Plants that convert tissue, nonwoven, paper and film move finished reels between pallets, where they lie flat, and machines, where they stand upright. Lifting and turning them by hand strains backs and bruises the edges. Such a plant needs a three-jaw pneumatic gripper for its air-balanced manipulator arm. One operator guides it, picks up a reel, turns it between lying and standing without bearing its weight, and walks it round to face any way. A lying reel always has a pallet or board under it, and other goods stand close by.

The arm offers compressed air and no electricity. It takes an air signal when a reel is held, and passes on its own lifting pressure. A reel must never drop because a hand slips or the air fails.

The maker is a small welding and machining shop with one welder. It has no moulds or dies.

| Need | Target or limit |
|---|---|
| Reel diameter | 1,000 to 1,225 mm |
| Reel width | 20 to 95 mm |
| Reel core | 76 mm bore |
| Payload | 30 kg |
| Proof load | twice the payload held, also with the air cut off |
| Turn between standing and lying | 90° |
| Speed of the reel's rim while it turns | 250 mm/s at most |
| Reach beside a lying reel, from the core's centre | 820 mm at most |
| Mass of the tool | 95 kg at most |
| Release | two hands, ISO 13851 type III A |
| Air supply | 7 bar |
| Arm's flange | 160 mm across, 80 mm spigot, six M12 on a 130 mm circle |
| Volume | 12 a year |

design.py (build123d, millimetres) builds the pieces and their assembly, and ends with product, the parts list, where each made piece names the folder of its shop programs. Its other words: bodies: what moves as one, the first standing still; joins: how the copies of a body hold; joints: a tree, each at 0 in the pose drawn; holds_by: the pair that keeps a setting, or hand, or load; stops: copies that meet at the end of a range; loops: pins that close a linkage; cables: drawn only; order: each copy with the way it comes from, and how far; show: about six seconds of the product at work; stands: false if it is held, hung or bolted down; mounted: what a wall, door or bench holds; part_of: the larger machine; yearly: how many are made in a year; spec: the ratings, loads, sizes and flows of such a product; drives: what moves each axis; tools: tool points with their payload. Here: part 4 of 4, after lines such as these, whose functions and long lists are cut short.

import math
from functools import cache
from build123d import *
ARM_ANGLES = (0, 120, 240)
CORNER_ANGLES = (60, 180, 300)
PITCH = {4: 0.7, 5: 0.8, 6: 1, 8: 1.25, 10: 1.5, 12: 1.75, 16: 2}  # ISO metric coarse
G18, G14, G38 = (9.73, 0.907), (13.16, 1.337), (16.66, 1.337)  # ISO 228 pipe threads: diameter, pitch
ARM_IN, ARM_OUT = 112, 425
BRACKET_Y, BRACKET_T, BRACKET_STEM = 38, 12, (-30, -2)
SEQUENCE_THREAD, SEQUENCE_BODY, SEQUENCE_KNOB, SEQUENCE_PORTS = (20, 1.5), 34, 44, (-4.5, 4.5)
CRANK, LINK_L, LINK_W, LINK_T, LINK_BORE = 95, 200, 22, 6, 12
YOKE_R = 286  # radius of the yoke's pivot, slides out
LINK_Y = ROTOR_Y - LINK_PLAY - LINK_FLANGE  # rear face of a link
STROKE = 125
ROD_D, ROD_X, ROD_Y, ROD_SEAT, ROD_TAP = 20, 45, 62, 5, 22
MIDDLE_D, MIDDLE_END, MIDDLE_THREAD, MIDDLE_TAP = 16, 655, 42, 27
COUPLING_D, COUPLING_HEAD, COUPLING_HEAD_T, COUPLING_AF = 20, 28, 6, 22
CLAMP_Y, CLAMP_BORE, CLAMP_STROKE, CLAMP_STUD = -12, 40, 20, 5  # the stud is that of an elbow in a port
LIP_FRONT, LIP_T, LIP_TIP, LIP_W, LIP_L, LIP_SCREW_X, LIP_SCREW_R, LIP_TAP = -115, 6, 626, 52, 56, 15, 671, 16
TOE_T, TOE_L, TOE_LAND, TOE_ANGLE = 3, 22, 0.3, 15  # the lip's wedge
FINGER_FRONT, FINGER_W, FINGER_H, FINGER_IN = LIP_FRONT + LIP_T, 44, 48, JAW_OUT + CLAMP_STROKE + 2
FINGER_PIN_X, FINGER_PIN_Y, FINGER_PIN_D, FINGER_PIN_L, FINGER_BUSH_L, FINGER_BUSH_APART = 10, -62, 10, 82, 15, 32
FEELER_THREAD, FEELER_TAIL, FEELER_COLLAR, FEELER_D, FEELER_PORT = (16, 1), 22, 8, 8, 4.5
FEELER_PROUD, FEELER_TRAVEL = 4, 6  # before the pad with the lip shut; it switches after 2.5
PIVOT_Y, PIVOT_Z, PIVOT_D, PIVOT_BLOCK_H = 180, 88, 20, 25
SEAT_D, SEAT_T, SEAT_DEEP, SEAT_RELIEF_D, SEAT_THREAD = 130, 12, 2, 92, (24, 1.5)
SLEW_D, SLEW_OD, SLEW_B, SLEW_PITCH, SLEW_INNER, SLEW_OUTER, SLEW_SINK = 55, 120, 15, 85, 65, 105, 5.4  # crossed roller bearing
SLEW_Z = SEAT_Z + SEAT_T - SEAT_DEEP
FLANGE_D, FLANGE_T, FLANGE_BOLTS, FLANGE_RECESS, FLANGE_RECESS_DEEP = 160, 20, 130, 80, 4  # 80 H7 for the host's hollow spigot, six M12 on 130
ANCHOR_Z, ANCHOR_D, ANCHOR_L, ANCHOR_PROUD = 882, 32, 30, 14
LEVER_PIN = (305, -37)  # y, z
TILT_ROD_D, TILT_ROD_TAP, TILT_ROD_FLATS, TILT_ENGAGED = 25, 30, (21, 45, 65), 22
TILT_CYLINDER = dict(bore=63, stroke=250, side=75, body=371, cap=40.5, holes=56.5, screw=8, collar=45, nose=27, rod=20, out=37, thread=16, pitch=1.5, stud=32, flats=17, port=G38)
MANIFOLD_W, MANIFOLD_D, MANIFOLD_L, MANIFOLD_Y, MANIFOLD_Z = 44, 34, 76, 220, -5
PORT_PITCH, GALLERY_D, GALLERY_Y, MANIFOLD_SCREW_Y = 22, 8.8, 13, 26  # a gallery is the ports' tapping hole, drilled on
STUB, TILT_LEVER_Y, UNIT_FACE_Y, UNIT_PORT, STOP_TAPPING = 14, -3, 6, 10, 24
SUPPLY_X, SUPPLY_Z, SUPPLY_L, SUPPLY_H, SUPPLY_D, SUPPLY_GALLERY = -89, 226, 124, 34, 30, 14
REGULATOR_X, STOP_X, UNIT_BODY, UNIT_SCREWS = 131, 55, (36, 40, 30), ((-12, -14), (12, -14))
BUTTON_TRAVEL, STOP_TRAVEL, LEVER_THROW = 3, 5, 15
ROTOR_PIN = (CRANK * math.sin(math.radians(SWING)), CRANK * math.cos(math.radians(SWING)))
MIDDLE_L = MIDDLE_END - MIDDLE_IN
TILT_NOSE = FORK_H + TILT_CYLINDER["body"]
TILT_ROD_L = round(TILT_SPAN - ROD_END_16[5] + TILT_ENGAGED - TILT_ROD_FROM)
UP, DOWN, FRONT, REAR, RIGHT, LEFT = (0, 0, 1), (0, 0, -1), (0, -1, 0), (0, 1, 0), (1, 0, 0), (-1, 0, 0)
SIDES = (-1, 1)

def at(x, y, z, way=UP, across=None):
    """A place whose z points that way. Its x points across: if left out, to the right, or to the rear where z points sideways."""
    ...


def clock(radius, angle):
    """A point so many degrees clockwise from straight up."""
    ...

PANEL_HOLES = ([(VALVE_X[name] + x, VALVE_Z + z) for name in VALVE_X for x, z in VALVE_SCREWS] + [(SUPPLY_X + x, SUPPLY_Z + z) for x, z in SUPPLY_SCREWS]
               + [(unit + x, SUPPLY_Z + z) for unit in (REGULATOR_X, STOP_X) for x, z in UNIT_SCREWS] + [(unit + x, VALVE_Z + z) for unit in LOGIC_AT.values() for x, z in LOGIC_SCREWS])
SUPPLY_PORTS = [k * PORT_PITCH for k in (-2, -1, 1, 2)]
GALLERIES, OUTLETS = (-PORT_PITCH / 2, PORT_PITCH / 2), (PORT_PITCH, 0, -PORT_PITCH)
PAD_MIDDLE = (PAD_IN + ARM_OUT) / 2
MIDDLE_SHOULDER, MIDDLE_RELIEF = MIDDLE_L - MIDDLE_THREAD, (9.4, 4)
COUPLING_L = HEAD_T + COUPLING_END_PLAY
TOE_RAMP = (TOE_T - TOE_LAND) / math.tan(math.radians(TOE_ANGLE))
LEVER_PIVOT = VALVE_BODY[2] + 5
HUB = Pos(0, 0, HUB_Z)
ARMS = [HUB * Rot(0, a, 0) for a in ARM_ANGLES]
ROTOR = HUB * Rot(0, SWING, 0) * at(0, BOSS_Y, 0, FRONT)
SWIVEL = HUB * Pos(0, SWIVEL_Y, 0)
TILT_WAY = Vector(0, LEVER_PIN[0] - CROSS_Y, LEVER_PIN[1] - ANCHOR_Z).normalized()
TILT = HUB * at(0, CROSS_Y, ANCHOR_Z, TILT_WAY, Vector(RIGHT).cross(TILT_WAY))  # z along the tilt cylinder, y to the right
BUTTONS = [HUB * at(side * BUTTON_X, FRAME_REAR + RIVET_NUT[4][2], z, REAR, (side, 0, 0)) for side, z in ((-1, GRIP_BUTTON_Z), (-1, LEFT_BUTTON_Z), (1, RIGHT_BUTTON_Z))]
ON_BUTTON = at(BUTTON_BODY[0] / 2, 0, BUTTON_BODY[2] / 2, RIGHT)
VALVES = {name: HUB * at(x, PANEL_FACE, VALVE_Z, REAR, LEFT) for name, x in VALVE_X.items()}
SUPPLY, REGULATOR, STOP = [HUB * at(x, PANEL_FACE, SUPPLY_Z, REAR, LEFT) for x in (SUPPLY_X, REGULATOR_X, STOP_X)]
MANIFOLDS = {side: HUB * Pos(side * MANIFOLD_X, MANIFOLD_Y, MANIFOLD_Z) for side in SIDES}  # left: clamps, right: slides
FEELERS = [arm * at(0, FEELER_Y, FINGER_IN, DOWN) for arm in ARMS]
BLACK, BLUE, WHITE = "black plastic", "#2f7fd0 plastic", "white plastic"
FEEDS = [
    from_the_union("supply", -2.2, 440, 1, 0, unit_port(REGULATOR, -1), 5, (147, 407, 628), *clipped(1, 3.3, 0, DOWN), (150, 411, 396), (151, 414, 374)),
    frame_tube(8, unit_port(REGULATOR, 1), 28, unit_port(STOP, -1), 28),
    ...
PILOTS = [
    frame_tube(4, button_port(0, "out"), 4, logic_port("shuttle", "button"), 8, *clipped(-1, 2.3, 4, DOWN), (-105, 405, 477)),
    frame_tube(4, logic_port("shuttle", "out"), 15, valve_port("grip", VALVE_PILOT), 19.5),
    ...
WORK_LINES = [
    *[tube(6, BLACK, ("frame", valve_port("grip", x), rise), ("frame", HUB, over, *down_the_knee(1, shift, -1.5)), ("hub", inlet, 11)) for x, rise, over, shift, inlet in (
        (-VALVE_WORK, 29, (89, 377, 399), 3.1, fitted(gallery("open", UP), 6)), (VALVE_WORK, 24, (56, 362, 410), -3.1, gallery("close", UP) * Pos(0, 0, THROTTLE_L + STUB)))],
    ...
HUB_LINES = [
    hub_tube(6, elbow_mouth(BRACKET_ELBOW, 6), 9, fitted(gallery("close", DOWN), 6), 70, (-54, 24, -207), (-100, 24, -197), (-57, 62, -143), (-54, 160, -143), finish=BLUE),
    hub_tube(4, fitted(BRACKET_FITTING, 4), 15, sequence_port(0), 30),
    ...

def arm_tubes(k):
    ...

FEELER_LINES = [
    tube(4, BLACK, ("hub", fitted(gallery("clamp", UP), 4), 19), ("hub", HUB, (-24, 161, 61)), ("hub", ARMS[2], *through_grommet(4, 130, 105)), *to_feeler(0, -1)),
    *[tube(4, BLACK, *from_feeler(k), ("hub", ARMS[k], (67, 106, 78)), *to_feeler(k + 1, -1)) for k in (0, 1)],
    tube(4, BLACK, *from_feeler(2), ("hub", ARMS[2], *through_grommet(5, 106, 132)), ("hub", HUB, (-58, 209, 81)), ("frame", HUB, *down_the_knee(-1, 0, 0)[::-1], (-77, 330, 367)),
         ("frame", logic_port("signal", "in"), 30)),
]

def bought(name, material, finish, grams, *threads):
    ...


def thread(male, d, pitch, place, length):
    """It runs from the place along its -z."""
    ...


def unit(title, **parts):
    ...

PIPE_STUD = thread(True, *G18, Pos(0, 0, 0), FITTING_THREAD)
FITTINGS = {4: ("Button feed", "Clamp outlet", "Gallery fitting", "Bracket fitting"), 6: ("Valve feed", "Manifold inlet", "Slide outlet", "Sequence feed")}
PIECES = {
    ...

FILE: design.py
    **unit("three-way rotary union for air, M24 x 1.5, 10 bar", Union_rotor=("stainless steel", "stainless steel", 120, thread(True, *SEAT_THREAD, Pos(0, 0, SEAT_T - SEAT_DEEP - 1), SEAT_T - SEAT_DEEP - 1)),
           Union_stator=("aluminium", "aluminium", 90)),
    **unit("3/2 push-button air valve, spring return, push-in 4 mm, 10 bar", Button_valve=("aluminium", BLACK, 40), Push_button=("acetal", WHITE, 3)),
    **unit("5/3 lever air valve, exhaust centre, spring centred, push-in 6 mm, 10 bar", Tilt_valve=("aluminium", "aluminium", 190), Tilt_valve_lever=("steel", BLACK, 20)),
    **unit("3/2 latching stop valve for air, vents its outlet, push-in 8 mm, twin fitting on the inlet, 10 bar", Stop_valve=("aluminium", "aluminium", 115), Stop_button=("abs", "red plastic", 10)),
    **unit("3/2 plunger air valve, normally closed, M16 x 1, travel 6, spring return, push-in 4 mm, 10 bar",
           Feeler_valve=("brass", "nickel", 38, thread(True, *FEELER_THREAD, Pos(0, 0, 0), FEELER_TAIL)), Feeler_head=("acetal", BLACK, 1.5)),
    **unit("pressure sequence valve for air, 1 to 8 bar, free return, locking knob, M20 x 1.5, push-in 4 mm",
           Sequence_valve=("brass", "nickel", 95, thread(True, *SEQUENCE_THREAD, Pos(0, 0, 0), BRACKET_T + 2)), Sequence_knob=("acetal", WHITE, 8)),
    **unit("air pressure gauge, 40 mm dial to 10 bar, G1/8 at the back", Gauge=("steel", "black paint", 70, thread(True, *G18, Pos(0, 0, 0), 8)), Gauge_dial=("aluminium", "white paint", 2)),
    "Grip valve": bought("5/3 air-piloted valve, closed centre, spring centred, push-button overrides, push-in 6 mm, 10 bar", "aluminium", "aluminium", 190),
    **{name: bought(f"{title}, push-in 4 mm, 10 bar", "PA6-GF30", BLACK, 45) for name, title in (
        ("Release block", "two-hand air control block, both inputs within 0.5 s, ISO 13851 type III A, twin fitting on the outlet"),
        ("Interlock valve", "3/2 pressure-operated air valve, normally open, shuts at a pilot pressure of 1 to 7 bar as set"),
        ("Delay valve", "on-delay air valve, 0.3 to 5 s"),
        ("Signal valve", "3/2 air-piloted valve, normally open, spring return, twin fitting on the outlet"),
        ("Shuttle valve", "shuttle valve for air"))},
    "Regulator": bought("air pressure regulator, 0.5 to 8 bar, non-return fitting on the inlet, push-in 8 mm", "aluminium", "dark grey paint", 150, thread(False, *G18, Pos(0, UNIT_FACE_Y, UNIT_BODY[2]), 11)),
    "Closing throttle": bought("one-way throttle for air, meter-in, with lock nut, G1/8, push-in 6 mm, 10 bar", "brass", "nickel", 30, PIPE_STUD),
    "Slide check valve": bought("pilot-operated check valve with throttle and manual bleed G1/4, push-in 6 mm, 10 bar", "brass", "nickel", 45, thread(True, *G14, Pos(0, 0, 0), 7)),
    "Slide tee": bought("push-in banjo tee G1/4, 6 and 4 mm tube, 10 bar", "brass", "nickel", 35, thread(True, *G14, Pos(0, 0, 0), 7)),
    "Tilt check valve": bought("pilot-operated check valve with throttle and manual bleed at its sides G3/8, push-in 6 mm, 10 bar", "brass", "nickel", 85, thread(True, *G38, Pos(0, 0, 0), 7)),
    "Clamp check valve": bought("pilot-operated check valve with manual bleed G1/8, push-in 4 mm, 10 bar", "brass", "nickel", 28, thread(True, *G18, Pos(0, 0, 0), 7)),
    **{name: bought(f"push-in pneumatic fitting G1/8, {d} mm tube, straight, 10 bar", "brass", "nickel", 10 + 0.75 * d, PIPE_STUD) for d, names in FITTINGS.items() for name in names},
    **{name: bought(f"push-in elbow G1/8, {d} mm tube, swivelling, 10 bar", "brass", "nickel", 2 + 2 * d, PIPE_STUD) for name, d in (("Bracket elbow", 6), ("Supply inlet", 8))},
    "Clamp elbow": bought("push-in elbow G1/8, 4 mm tube, swivelling, 10 bar", "brass", BLACK, 10, thread(True, *G18, Pos(0, 0, 0), CLAMP_STUD)),
    "Supply plug": bought("blanking plug G1/8 with bonded seal, hexagon socket 5", "steel", "zinc steel", 6, PIPE_STUD),
    **{name: bought("shoulder screw 10 x 10, M8, ISO 7379, 12.9", "steel", "blackened steel", 20, thread(True, 8, PITCH[8], Pos(0, 0, -2.8), 10.2)) for name in ("Rotor pivot", "Yoke pivot")},
    **{name: bought("wrapped composite bush 20 x 23 x 25", "steel", "bronze", 19) for name in ("Inner bush", "Outer bush")},
    **{name: bought("wrapped composite bush 10 x 12 x 15", "steel", "bronze", 3.9) for name in ("Inner finger bush", "Outer finger bush")},
    "Pivot bush": bought("flanged composite bush 20 x 23 x 21.5, flange 30", "steel", "bronze", 19.6),
    "Link bush": bought("flanged composite bush 10 x 12 x 7, flange 18", "steel", "bronze", 2.9),
    "Link washer": bought("ptfe thrust washer 10.2 x 18 x 0.5", "PTFE", WHITE, 0.2),
    "Pivot shim": bought("shim ring 20 x 28 x 1, steel, DIN 988", "steel", "steel", 2.4),
    "Wiper": bought("rod wiper 20 x 28 x 5, polyurethane in a steel case", "TPU", "black rubber", 4),
    "Rear clevis": bought("rear clevis ISO 15552 AB6, size 63, for a 16 mm rod end", "aluminium", "aluminium", 210),
    "Clevis pin": bought("headed pin with circlip groove, 16 x 51 grip, for a rear clevis of size 63", "steel", "zinc steel", 100),
    "Pin circlip": {**bought("shaft circlip DIN 471 16 x 1, groove 15.2 x 1.1", "spring steel", "blackened steel", 0.8), "flexible": True},
    "Spindle circlip": {**bought("shaft circlip DIN 471 40 x 1.75, groove 37.5 x 1.85", "spring steel", "blackened steel", 6), "flexible": True},
    "Boss circlip": {**bought("bore circlip DIN 472 68 x 2.5, groove 71 x 2.65", "spring steel", "blackened steel", 18), "flexible": True},
    **{name: bought("push-in rubber cable bush for a 25 mm hole, bore 19", "rubber", "black rubber", 4) for name in ("Hub grommet", "Neck grommet")},
    "Mouth grommet": bought("rubber grommet for a 16 mm hole, 16 x 12, 2 mm panel", "rubber", "black rubber", 1),
    "Handle sleeve": bought("rubber grip tube for a 30 mm bar, cut to length", "rubber", "black rubber", 140),
    "Neck plug": bought("tube end plug or cap, plug for tube 60 x 60 x 3-5", "LDPE", BLACK, 19),
    "Black clip": bought("black nylon tube clip for a 15 mm bundle, M5", "pa6", BLACK, 1.6),
    "White clip": bought("white nylon tube clip for a 15 mm bundle, M5", "pa6", WHITE, 1.6),
}
PIECES["Middle rod"]["threads"] = [thread(True, 12, PITCH[12], Pos(0, 0, MIDDLE_L), MIDDLE_THREAD - MIDDLE_RELIEF[1])]
PIECES["Anchor boss"]["threads"] = [thread(False, 16, PITCH[16], Pos(0, 0, ANCHOR_L), ANCHOR_L)]
PIECES["Tilt rod"]["threads"] = [thread(False, 16, pitch, place, TILT_ROD_TAP) for pitch, place in ((TILT_CYLINDER["pitch"], at(0, 0, 0, DOWN)), (PITCH[16], at(0, 0, TILT_ROD_L)))]
PIECES["Coupling"]["threads"] = [thread(False, 12, PITCH[12], Pos(0, 0, COUPLING_HEAD_T), COUPLING_L + COUPLING_HEAD_T)]


# Bodies, joins and order of assembly


def some(name, first=1, last=None):
    return [f"{name}-{k}" for k in range(first, (last or first) + 1)]


def copies(arm=0, **counts):
    """The copies of each piece, or those of one arm."""
    return [copy for name, count in counts.items() for copy in some(name.replace("_", " "), arm * count + 1, (arm + 1) * count)]


def put(what, way=None, travel=0):
    return {"put": what if isinstance(what, list) else [what], **({"from": [round(v, 4) for v in way], "travel": travel} if way else {})}


def led(what, *moves):
    """Put in along several straight moves, given from its place outward."""
    return {**put(what), "path": [[round(v, 2) for v in move] for move in moves]}


def pairs(name, travel, first=1):
    """A left and a right copy, each from its side."""
    return [put(f"{name}-{first + k}", (side, 0, 0), travel) for k, side in enumerate(SIDES)]


def group(name, *steps):
    return {"group": name, "steps": list(steps)}


def outward(angle):
    return Vector(clock(1, angle)[0], 0, clock(1, angle)[1])


def slide_steps(k):
    """A slide is built on the bench, from its block and its head; its cylinder's cushions are set there."""
    out, n = outward(ARM_ANGLES[k]), k + 1
    return [
        group(f"link {n}", put(f"Link-{n}"), put(copies(k, Link_bush=2), REAR, 15)),
        group(f"finger {n}", put(f"Finger-{n}"), put(copies(k, Outer_finger_bush=2), out, 30), put(copies(k, Inner_finger_bush=2), -out, 20),
              put(copies(k, Feeler_valve=1, Feeler_head=1), -out, 28), put(f"Lip-{n}", FRONT, 10), put(copies(k, Lip_screw=2), FRONT, 30)),
        group(f"jaw {n}", put(f"Jaw-{n}"), put(copies(k, Finger_pin=2), out, 20), put(copies(k, Clamp_cylinder=1, Clamp_piston=1), out, 60), put(copies(k, Clamp_screw=4), out, 55),
              put(copies(k, Clamp_elbow=2), REAR, 15), put(f"@finger {n}", out, 90), put(f"Finger screw-{n}", out, 25), put(f"Jaw pad-{n}", -out, 15)),
        group(f"head {n}", put(f"Head plate-{n}"), put(copies(k, Guide_rod=2), -out, 15), put(copies(k, Rod_screw=2), out, 45), put(copies(k, Left_cheek=1, Right_cheek=1), out, 30),
              put(copies(k, Cheek_screw=4), -out, 45), put(f"@jaw {n}", FRONT, 160), put(copies(k, Jaw_screw=4), -out, 30)),
        group(f"slide {n}", put(f"Guide block-{n}"), put(copies(k, Inner_bush=2), -out, 30), put(copies(k, Outer_bush=2), out, 35), put(copies(k, Wiper=2), out, 12),
              put(copies(k, Slide_cylinder=1, Slide_piston=1), -out, 190), put(copies(k, Cylinder_screw=4), out, 145), put(copies(k, Slide_check_valve=1, Slide_tee=1), REAR, 15),
              put(f"Middle rod-{n}", out, 30), put(f"Coupling nut-{n}", out, 40), put(f"Coupling washer-{n}", out, 35), put(f"@head {n}", out, 345), put(f"Coupling-{n}", out, 90),
              put(copies(k, Buffer=2), -out, 15), put(f"Yoke-{n}", -out, 240), put(copies(k, Yoke_screw=2), -out, 40),
              put(f"@link {n}", FRONT, 20), put(f"Link washer-{2 * n}", FRONT, 15), put(f"Yoke pivot-{n}", FRONT, 30)),
    ]


def arm_steps(k):
    n = k + 1
    return [put(f"@slide {n}", outward(ARM_ANGLES[k]), 370), put(copies(k, Block_dowel=2), FRONT, 20), put(copies(k, Block_screw=4), FRONT, 20),
            put(f"Link washer-{2 * n - 1}", FRONT, 25), put(f"Rotor pivot-{n}", FRONT, 40)]


LOGIC_VALVES = dict(Release_block=1, Interlock_valve=1, Delay_valve=1, Signal_valve=1, Shuttle_valve=1)
# Every screw of the swivel, the tilt pivot, the synchroniser, the slides, the heads and the nose goes in with medium thread locker, and so does the middle rod.
ORDER = [
    *[group(f"arm box {k + 1}", put(f"Arm box-{k + 1}"), led(copies(k, Lid_nut=6), (0, -10, 0), outward(a) * ARM_OUT)) for k, a in enumerate(ARM_ANGLES)],
    *[group(f"gusset {n}", put(f"Gusset-{n}"), put(f"Cover nut-{n}", REAR, 5)) for n in (1, 2, 3)],
    group("frame", put("Cross member-1"), *pairs("End cap", 10), *pairs("Sling eye", 10), put("Anchor boss-1", DOWN, 25), put("Cross rib-1", DOWN, 10), put("Neck-1", UP, 10), put("Neck cap-1", REAR, 10),
          put("Swivel plate-1", UP, 10), put(copies(Left_upright=1, Right_upright=1), DOWN, 10), put(copies(Knee=2), DOWN, 30), put(copies(Foot=2), DOWN, 30), put(copies(Pivot_block=2), DOWN, 10), put(copies(Handle_post=2), DOWN, 15),
          *pairs("Side plate", 10), put("Button guard-1", LEFT, 10), put(copies(Handle_lug=2, Bent_handle=1), REAR, 10),
          put(copies(Button_nut=6, Clip_nut=2), REAR, 15), put("Clip nut-3", RIGHT, 15), put("Clip nut-4", LEFT, 15)),
    group("cradle", put("Foot plate-1"), put(copies(Lever=2, Cradle_lug=2), REAR, 10), put("Pivot tube-1", RIGHT, 190), *pairs("Pivot bush", 25), put(copies(Hub_dowel=2), FRONT, 15)),
    group("manifold 1", put("Manifold-1"), put(some("Gallery fitting", 1, 2), UP, 10), put(copies(Clamp_outlet=6), FRONT, 10), put(["Clamp check valve-1", "Gallery fitting-3"], DOWN, 12)),
    group("manifold 2", put("Manifold-2"), put(copies(Closing_throttle=1, Manifold_inlet=1), UP, 10), put(copies(Slide_outlet=6), FRONT, 10), put(["Sequence feed-1", "Gallery fitting-4"], DOWN, 10)),
    group("rotor", put("Rotor boss-1"), put(copies(0, Bearing_inner_ring=1, Bearing_outer_ring=1), FRONT, 50), put("Bearing spacer-1", FRONT, 35),
          put(copies(1, Bearing_inner_ring=1, Bearing_outer_ring=1), FRONT, 30), put("Boss circlip-1", FRONT, 12), put("Rotor-1", FRONT, 25), put(copies(Rotor_screw=6), FRONT, 25)),
    *[step for k in range(3) for step in slide_steps(k)],
    *[group(f"lid {k + 1}", put(f"Arm lid-{k + 1}"), put(f"Mouth grommet-{k + 1}", outward(a), 10)) for k, a in enumerate(ARM_ANGLES)],
    group("star", put("Back plate-1"), *[put(f"@arm box {n}", FRONT, 10) for n in (1, 2, 3)], *[put(f"Corner wall-{k + 1}", outward(a), 20) for k, a in enumerate(CORNER_ANGLES)],
          *[put(f"@gusset {n}", FRONT, 10) for n in (1, 2, 3)], put("Valve bracket-1", DOWN, 10), put(copies(Hub_grommet=3), FRONT, 130), put("Spindle-1", FRONT, 135), put(copies(Spindle_screw=4), REAR, 20),
          put("@cradle", REAR, 20), put(copies(Hub_washer=6), FRONT, 125), put(copies(Hub_screw=6), FRONT, 145), put("@rotor", FRONT, 100), put("Spindle circlip-1", FRONT, 55),
          *[step for k in range(3) for step in arm_steps(k)],
          *[step for k, side in enumerate(SIDES) for step in (put(f"@manifold {k + 1}", (side, 0, 0), 60), put(copies(k, Manifold_screw=2), (side, 0, 0), 55))],
          put(copies(Sequence_valve=1, Sequence_knob=1), FRONT, 20), put("Bracket elbow-1", FRONT, 10), put("Bracket fitting-1", REAR, 10),
          *[put(f"@lid {k + 1}", REAR, 35) for k in range(3)], put(copies(Lid_screw=18), REAR, 12)),
    group("tilt cylinder", put(copies(Tilt_cylinder=1, Tilt_piston=1)), put("Rear clevis-1", -TILT_WAY, 10), put(copies(Clevis_screw=4), -TILT_WAY, 30), put(copies(Tilt_check_valve=2), RIGHT, 12),
          put("Piston nut-1", TILT_WAY, 35), put("Tilt rod-1", TILT_WAY, 30), put("Rod end nut-2", TILT_WAY, 10), put(copies(1, Rod_end=1, Rod_end_ball=1), TILT_WAY, 35)),
    group("handle", put("Handle tube-1"), put("Handle plug-1", UP, 25), put("Handle plug-2", DOWN, 25), put("Handle sleeve-1", UP, 600), put("Handle collar-1", UP, 60), put("Collar screw-1", REAR, 20),
          *[step for k, way in enumerate((UP, DOWN)) for step in (put(f"Handle nut-{k + 1}", way, 10), put(copies(k, Handle_rod_end=1, Handle_ball=1), way, 25))]),
    group("supply block", put("Supply block-1"), put("Supply inlet-1", RIGHT, 10), put("Supply plug-1", LEFT, 10), put(copies(Valve_feed=1, Button_feed=3), UP, 10)),
    group("valve plate", put("Valve plate-1"), put(copies(**LOGIC_VALVES, Grip_valve=1), REAR, 10), put(copies(Tilt_valve=1, Tilt_valve_lever=1), REAR, 10), put("Lever guard-1", REAR, 75),
          put("@supply block", REAR, 10), put("Regulator-1", REAR, 10), put(copies(Stop_valve=1, Stop_button=1), REAR, 10),
          put(copies(Valve_screw=2, Guard_screw=2, Logic_screw=10, Unit_screw=6), REAR, 45), put(copies(Valve_nut=len(PANEL_HOLES)), FRONT, 12),
          put(copies(Gauge=1, Gauge_dial=1), REAR, 12)),
    put("@frame"), put("@star", FRONT, 250), put(copies(Pivot_shim=2), REAR, 40), put("Pivot shaft-1", RIGHT, 320), *pairs("Pivot cap", 10), *pairs("Pivot screw", 30),
    put("Rod end nut-1", DOWN, 10), put(copies(Rod_end=1, Rod_end_ball=1), DOWN, 40), led("@tilt cylinder", TILT_WAY * 6, (0, 130, 0)), put(copies(Clevis_pin=1, Lever_pin=1), LEFT, 60), put(copies(Pin_circlip=2), RIGHT, 10),
    put(copies(Union_rotor=1, Union_stator=1), UP, 15), put(copies(Swivel_inner_ring=1, Swivel_outer_ring=1), UP, 60), put(copies(Swivel_screw=8), UP, 25),
    put("Host flange-1", UP, 50), put(copies(Flange_screw=8), UP, 40), put("Union stay-1", UP, 25), put("Stay screw-1", UP, 20),
    put("@handle", FRONT, 60), put(copies(Handle_screw=2), FRONT, 45), put(copies(Handle_lock_nut=2), REAR, 25),
    *[put(copies(k, Button_valve=1, Push_button=1), REAR, 10) for k in range(3)], put(copies(Button_screw=6), REAR, 35),
    put(copies(Black_clip=4), REAR, 10), put(copies(Clip_screw=4), REAR, 20), put("Black clip-5", RIGHT, 10), led("Clip screw-5", (35, 0, 0), (0, 260, 0)),
    put("White clip-1", LEFT, 10), led("Clip screw-6", (-35, 0, 0), (0, 260, 0)),
    put("@valve plate", REAR, 60), *[put(copies(k, Plate_screw=2), (side, 0, 0), 20) for k, side in enumerate(SIDES)], put("Neck grommet-1", REAR, 15), put("Neck plug-1", FRONT, 22),
    put(copies(Arm_pad=3, Hub_cover=1), FRONT, 35), put(copies(Pad_screw=12, Cover_screw=3), FRONT, 30),
    put("Nose-1", FRONT, 30), put("Nose screw-1", FRONT, 100), put("Central ring-1", FRONT, 10), put(copies(Ring_screw=4), FRONT, 22),
]

BUTTON_NAMES = ("grip button", "left release", "right release")
BODIES = {
    "host": copies(Host_flange=1, Swivel_inner_ring=1, Flange_screw=8, Union_stator=1, Union_stay=1, Stay_screw=1),
    "frame": copies(Cross_member=1, Cross_rib=1, End_cap=2, Sling_eye=2, Anchor_boss=1, Neck=1, Neck_cap=1, Neck_grommet=1, Neck_plug=1, Swivel_plate=1, Swivel_outer_ring=1, Swivel_screw=8, Union_rotor=1, Left_upright=1, Right_upright=1,
                    Knee=2, Foot=2, Pivot_block=2, Side_plate=2, Handle_post=2, Button_guard=1, Bent_handle=1, Handle_lug=2, Handle_tube=1, Handle_sleeve=1, Handle_plug=2, Handle_collar=1, Collar_screw=1,
                    Handle_rod_end=2, Handle_ball=2, Handle_nut=2, Handle_screw=2, Handle_lock_nut=2, Button_valve=3, Button_nut=6, Button_screw=6, Black_clip=5, White_clip=1, Clip_nut=4, Clip_screw=6,
                    Valve_plate=1, Plate_screw=4, **LOGIC_VALVES, Logic_screw=10, Grip_valve=1, Valve_screw=2, Tilt_valve=1, Lever_guard=1, Guard_screw=2, Valve_nut=len(PANEL_HOLES),
                    Supply_block=1, Supply_inlet=1, Supply_plug=1, Valve_feed=1, Button_feed=3,
                    Regulator=1, Gauge=1, Gauge_dial=1, Stop_valve=1, Unit_screw=6, Pivot_shaft=1, Pivot_shim=2, Pivot_cap=2, Pivot_screw=2, Rod_end=1, Rod_end_nut=1),
    "barrel": copies(Tilt_cylinder=1, Rear_clevis=1, Clevis_screw=4, Tilt_check_valve=2, Rod_end_ball=1, Clevis_pin=1, Pin_circlip=1),
    "ram": copies(Tilt_piston=1, Piston_nut=1, Tilt_rod=1) + copies(1, Rod_end=1, Rod_end_nut=1),
    "hub": copies(Back_plate=1, Arm_box=3, Corner_wall=3, Gusset=3, Valve_bracket=1, Hub_grommet=3, Spindle=1, Spindle_screw=4, Bearing_inner_ring=2, Bearing_spacer=1, Spindle_circlip=1,
                  Foot_plate=1, Lever=2, Cradle_lug=2, Pivot_tube=1, Pivot_bush=2, Hub_dowel=2, Hub_washer=6, Hub_screw=6, Manifold=2, Manifold_screw=4, Manifold_inlet=1, Clamp_outlet=6,
                  Slide_outlet=6, Closing_throttle=1, Sequence_feed=1, Clamp_check_valve=1, Gallery_fitting=4, Sequence_valve=1, Sequence_knob=1, Bracket_elbow=1, Bracket_fitting=1,
                  Hub_cover=1, Cover_screw=3, Nose=1, Nose_screw=1, Central_ring=1,
                  Ring_screw=4, Arm_lid=3, Lid_screw=18, Mouth_grommet=3, Arm_pad=3, Pad_screw=12, Guide_block=3, Block_dowel=6, Block_screw=12, Inner_bush=6, Outer_bush=6, Wiper=6,
                  Slide_cylinder=3, Cylinder_screw=12, Slide_check_valve=3, Slide_tee=3, Lid_nut=18, Cover_nut=3, Lever_pin=1) + copies(1, Rod_end_ball=1, Pin_circlip=1),
    "rotor": copies(Rotor=1, Rotor_boss=1, Rotor_screw=6, Bearing_outer_ring=2, Boss_circlip=1, Rotor_pivot=3),
    **{f"link {k + 1}": copies(k, Link=1, Link_bush=2, Link_washer=2) for k in range(3)},
    **{f"slide {k + 1}": copies(k, Head_plate=1, Guide_rod=2, Rod_screw=2, Yoke=1, Yoke_screw=2, Yoke_pivot=1, Buffer=2, Slide_piston=1, Middle_rod=1, Coupling=1, Coupling_washer=1, Coupling_nut=1,
                                Left_cheek=1, Right_cheek=1, Cheek_screw=4, Jaw=1, Jaw_screw=4, Jaw_pad=1, Clamp_cylinder=1, Clamp_screw=4, Clamp_elbow=2, Finger_pin=2) for k in range(3)},
    **{f"finger {k + 1}": copies(k, Finger=1, Clamp_piston=1, Finger_screw=1, Lip=1, Lip_screw=2, Inner_finger_bush=2, Outer_finger_bush=2, Feeler_valve=1) for k in range(3)},
    **{f"feeler {k + 1}": copies(k, Feeler_head=1) for k in range(3)},
    **{name: [f"Push button-{k + 1}"] for k, name in enumerate(BUTTON_NAMES)},
    "stop button": ["Stop button-1"], "tilt lever": ["Tilt valve lever-1"],
}


def joined(kind, host, *guests):
    return [[guest, host, kind] for guest in guests]


# Welds are MAG fillet and butt welds, made in a jig. The rivet nuts are set after painting.
JOINS = [
    *joined("weld", "Cross member-1", *copies(End_cap=2, Cross_rib=1, Anchor_boss=1, Neck=1, Left_upright=1, Right_upright=1)),
    *joined("weld", "Neck-1", "Swivel plate-1", "Neck cap-1"),
    *joined("weld", "Left upright-1", "Button guard-1", "Handle lug-1"),
    *joined("weld", "Handle post-1", "Handle lug-2"),
    *joined("weld", "Bent handle-1", "Right upright-1", "Handle post-2"),
    *joined("crimp", "Left upright-1", *some("Button nut", 1, 4), "Clip nut-1"),
    *joined("crimp", "Right upright-1", *some("Button nut", 5, 6), "Clip nut-2"),
    *[[f"Clip nut-{2 + n}", f"Foot-{n}", "crimp"] for n in (1, 2)],
    *[join for n, post in ((1, "Left upright-1"), (2, "Right upright-1")) for join in (
        *joined("weld", f"Knee-{n}", post, f"Foot-{n}", f"Handle post-{n}"), *joined("weld", f"Foot-{n}", f"Pivot block-{n}"), *joined("weld", f"End cap-{n}", f"Sling eye-{n}"),
        *joined("weld", f"Side plate-{n}", post, f"Knee-{n}", f"Foot-{n}", f"Pivot block-{n}", f"Handle post-{n}"))],
    *joined("weld", "Handle tube-1", *copies(Handle_plug=2)),
    *joined("press", "Handle tube-1", "Handle sleeve-1"),
    *joined("press", "Neck-1", "Neck plug-1"),
    *joined("press", "Neck cap-1", "Neck grommet-1"),
    *[join for host in ("Foot plate-1", "Pivot tube-1") for join in joined("weld", host, *copies(Lever=2, Cradle_lug=2))],
    *joined("press", "Pivot tube-1", *copies(Pivot_bush=2)),
    *joined("press", "Foot plate-1", *copies(Hub_dowel=2)),
    *joined("weld", "Back plate-1", *copies(Arm_box=3, Corner_wall=3)),
    *joined("press", "Back plate-1", *copies(Hub_grommet=3)),
    *joined("weld", "Corner wall-2", "Valve bracket-1"),
    *joined("press", "Rotor boss-1", *copies(Bearing_outer_ring=2)),
    *[join for k, n in enumerate((1, 2, 3)) for join in (
        *joined("weld", f"Corner wall-{n}", f"Gusset-{n}", f"Arm box-{n}", f"Arm box-{n % 3 + 1}"),
        *joined("press", f"Arm box-{n}", *copies(k, Lid_nut=6)),
        *joined("press", f"Gusset-{n}", f"Cover nut-{n}"),
        *joined("press", f"Guide block-{n}", *copies(k, Inner_bush=2, Outer_bush=2, Wiper=2, Block_dowel=2)),
        *joined("press", f"Link-{n}", *copies(k, Link_bush=2)),
        *joined("press", f"Jaw-{n}", *copies(k, Finger_pin=2)),
        *joined("press", f"Finger-{n}", *copies(k, Inner_finger_bush=2, Outer_finger_bush=2)),
        *joined("glue", f"Jaw-{n}", f"Jaw pad-{n}"))],
]


def spot(place, x=0, y=0, z=0):
    return [round(v, 3) for v in (place * Pos(x, y, z)).position]


def axis(way):
    return [round(v, 6) for v in way]


TILT_RANGE, PAYLOAD = 90, 30
LINK_MIDDLE = LINK_Y - LINK_T / 2
TOE_Y = LIP_FRONT + TOE_T  # the reel lies on the toes
LOAD_Y = TOE_Y + 10  # middle of the narrowest reel

product = {
    "name": "Three-jaw pneumatic gripper",
    "yearly": 12,
    "part_of": "air-balanced manipulator arm",
    "stands": False,
    "mounted": ["Host flange-1"],
    "pieces": PIECES,
    "bodies": BODIES,
    "joins": JOINS,
    "joints": [
        {"name": "swivel", "type": "hinge", "on": "host", "moves": "frame", "at": spot(SWIVEL, z=SLEW_Z + SLEW_B / 2), "axis": UP, "holds_by": "hand"},
        {"name": "tilt", "type": "hinge", "on": "frame", "moves": "hub", "at": spot(HUB, 0, PIVOT_Y, PIVOT_Z), "axis": RIGHT, "range": [0, TILT_RANGE]},
        {"name": "cylinder swing", "type": "hinge", "on": "frame", "moves": "barrel", "at": spot(TILT), "axis": RIGHT},
        {"name": "tilt stroke", "type": "slide", "on": "barrel", "moves": "ram", "at": spot(TILT, z=TILT_NOSE), "axis": axis(TILT_WAY), "range": [-TILT_CYLINDER["stroke"], 0]},
        *[{"name": f"slide {k + 1}", "type": "slide", "on": "hub", "moves": f"slide {k + 1}", "at": spot(ARMS[k], 0, ROD_Y, PAD_MIDDLE), "axis": axis(outward(a)), "range": [-STROKE, 0]}
          for k, a in enumerate(ARM_ANGLES)],
        {"name": "synchroniser", "type": "hinge", "on": "hub", "moves": "rotor", "at": spot(ROTOR), "axis": REAR},
        *[{"name": f"link {k + 1}", "type": "hinge", "on": "rotor", "moves": f"link {k + 1}", "at": spot(arm, ROTOR_PIN[0], LINK_MIDDLE, ROTOR_PIN[1]), "axis": REAR} for k, arm in enumerate(ARMS)],
        *[{"name": f"clamp {k + 1}", "type": "slide", "on": f"slide {k + 1}", "moves": f"finger {k + 1}", "at": spot(ARMS[k], 0, FINGER_PIN_Y, FINGER_IN + FINGER_BUSH_L), "axis": axis(outward(a)),
           "range": [-CLAMP_STROKE, 0]} for k, a in enumerate(ARM_ANGLES)],
        *[{"name": name, "type": "slide", "on": "frame", "moves": name, "at": spot(place * ON_BUTTON), "axis": LEFT if place.position.X > 0 else RIGHT, "range": [0, BUTTON_TRAVEL], "holds_by": "hand"}
          for name, place in zip(BUTTON_NAMES, BUTTONS)],
        {"name": "stop button", "type": "slide", "on": "frame", "moves": "stop button", "at": spot(STOP, 0, UNIT_FACE_Y, UNIT_BODY[2]), "axis": FRONT, "range": [0, STOP_TRAVEL],
         "holds_by": ["Stop valve-1", "Stop button-1"]},
        {"name": "tilt lever", "type": "hinge", "on": "frame", "moves": "tilt lever", "at": spot(VALVES["tilt"], 0, TILT_LEVER_Y, LEVER_PIVOT), "axis": UP, "range": [-LEVER_THROW, LEVER_THROW], "holds_by": "hand"},
        *[{"name": f"feeler {k + 1}", "type": "slide", "on": f"finger {k + 1}", "moves": f"feeler {k + 1}", "at": spot(FEELERS[k], z=FEELER_COLLAR), "axis": axis(outward(a)),
           "range": [0, FEELER_TRAVEL], "holds_by": "load"} for k, a in enumerate(ARM_ANGLES)],
    ],
    "loops": [
        {"between": ["ram", "hub"], "at": spot(HUB, 0, *LEVER_PIN), "axis": RIGHT},
        *[{"between": [f"link {k + 1}", f"slide {k + 1}"], "at": spot(arm, 0, LINK_MIDDLE, YOKE_R), "axis": REAR} for k, arm in enumerate(ARMS)],
    ],
    # The slides' inner ends, and both ends of the tilt and the clamps, are those of their cylinders.
    "stops": [{"joint": f"slide {k + 1}", "at": 0, "between": [f"Buffer-{2 * k + 1}", f"Guide block-{k + 1}"]} for k in range(3)],
    # Catalogue forces at 6 bar, before friction: rated is a cylinder's pull, peak its push. Check valves are the brakes; throttles set the speeds.
    # Tilt: 1,870 N on a lever of 133 mm hold the face upright against 144 N m, and 1,682 N on 112 mm hold it down against 70 N m.
    # Slides: the bushes take a fifth of the pull, so the pads press with 510 N each, 1,530 N in all; an upright reel wedges the lower two apart with 590 N.
    # Their friction of 0.3 is under tan 30 degrees = 0.58, so a reel that lies aside is pushed to the middle. Open, they clear the largest reel by 11.5 mm all round.
    # Clamps: each lip wedges a third of the reel off the pallet and up along the closed pad. The reel then lies on three toes, 18 mm deep, and not on friction.
    "drives": [
        {"joint": "tilt", "by": ["Tilt cylinder-1", "Tilt piston-1"], "rated": 188, "peak": 249, "speed": 18, "brake": True},
        *[{"joint": f"slide {n}", "by": [f"Slide cylinder-{n}", f"Slide piston-{n}"], "rated": 633, "peak": 754, "speed": 100, "brake": True} for n in (1, 2, 3)],
        *[{"joint": f"clamp {n}", "by": [f"Clamp cylinder-{n}", f"Clamp piston-{n}"], "rated": 633, "peak": 754, "speed": 80, "brake": True} for n in (1, 2, 3)],
    ],
    "tools": [{"on": "Nose-1", "at": spot(HUB, 0, LOAD_Y, 0), "payload_kg": PAYLOAD}],
    # There is no electric part. The one supply is air: 7 bar from the host, through the rotary union and an 8 mm tube to the non-return valve and regulator, 6 bar, 400 l/min.
    # The union's other two ways are the load signal, on which the host takes the weight, and the pressure in the host's lifting cylinder.
    # Grip: the jaws close only while the grip button is held, through shuttle valve, grip valve, closing throttle and right manifold, in 1.3 s; let go, they stand.
    # Lips: when the jaws stall, their pressure rises past 5 bar and opens the sequence valve, which shuts the lips through the check valve on the left manifold.
    # Load signal: the air of the lips' line passes the three feelers in series, then the signal valve. A feeler opens only if the rim lies at its pad and its lip reaches 16.5 mm under it.
    # A reel that is too small, off centre or not caught gives no signal, and one that is lost ends it. Through the shuttle valve the signal keeps the grip valve feeding the jaws.
    # Release: both buttons within 0.5 s, and held. This cuts the load signal at once: the host lowers the reel through its metering valve, while jaws and lips stay shut.
    # Only with the reel set down does the lifting pressure fall below that for tool and 3 kg. Then the interlock valve passes the release, and 1 s later the delay valve opens jaws and lips.
    # Tilt: lever valve in its guard, two 6 mm tubes to the check valves, which shut when the lever is let go.
    # The rim swings toward the operator, who steps back with it: the throttles keep it under 250 mm/s.
    # Stop: it vents the three buttons and the tilt valve, so everything stands, and nothing starts when it is pulled out. A reel that is held stays held and fed.
    # Unless the load signal holds the grip valve, its override opens jaws and lips during a stop; without air, the slides' check valves are bled through the holes in the lids.
    # If the supply fails, the check valves keep jaws, lips and load signal under pressure. If a head's tube tears, the signal ends and the host lowers the reel, which jaws and toes still hold.
    "cables": [*FEEDS, *PILOTS, *WORK_LINES, *HUB_LINES, *[line for k in range(3) for line in arm_tubes(k)], *FEELER_LINES],
    "order": ORDER,
    "show": [
        {"move": {"tilt lever": LEVER_THROW}, "seconds": 0.1},
        {"move": {"tilt": TILT_RANGE}, "seconds": 1.5},
        {"move": {"tilt lever": 0, "grip button": BUTTON_TRAVEL}, "seconds": 0.15},
        {"move": {"slide 1": -STROKE}, "seconds": 1},
        {"move": {f"clamp {n}": FEELER_PROUD - CLAMP_STROKE for n in (1, 2, 3)}, "seconds": 0.25},
        {"move": {**{f"clamp {n}": -CLAMP_STROKE for n in (1, 2, 3)}, **{f"feeler {n}": FEELER_PROUD for n in (1, 2, 3)}}, "seconds": 0.1},
        {"move": {"grip button": 0, "tilt lever": -LEVER_THROW}, "seconds": 0.1},
        {"move": {"tilt": 0, "swivel": 40}, "seconds": 1.5},
        {"move": {"tilt lever": 0, "left release": BUTTON_TRAVEL, "right release": BUTTON_TRAVEL}, "seconds": 0.4},
        {"move": {"slide 1": -0.75 * STROKE, **{f"{part} {n}": 0 for part in ("clamp", "feeler") for n in (1, 2, 3)}}, "seconds": 0.3},
        {"move": {"slide 1": 0}, "seconds": 0.8},
        {"move": {"swivel": 0, "left release": 0, "right release": 0}, "seconds": 0.6},
    ],
    "spec": {
        "grams": 75000,
        "mates": [["Host flange-1", f"PCD {FLANGE_BOLTS}"]],
        "flows": [{"of": "air", "bar": 6, "in": spot(SUPPLY, -SUPPLY_L / 2, 0, SUPPLY_D / 2), "out": spot(SUPPLY, SUPPLY_PORTS[-1], SUPPLY_GALLERY, SUPPLY_D / 2), "bore": 4},
                  *[{"of": "air", "bar": 6, "in": spot(MANIFOLDS[1], x, GALLERY_Y, MANIFOLD_L / 2), "out": spot(MANIFOLDS[1], x, 0, OUTLETS[-1]), "bore": 4} for x in GALLERIES]],
        "loads": [{"on": "Nose-1", "newtons": round(9.81 * PAYLOAD), "way": DOWN, "at": spot(HUB, 0, LOAD_Y, 0)},
                  {"on": "Lip-1", "newtons": round(9.81 * PAYLOAD), "way": FRONT, "at": spot(ARMS[0], 0, TOE_Y, LIP_TIP + TOE_RAMP)}],
    },
}
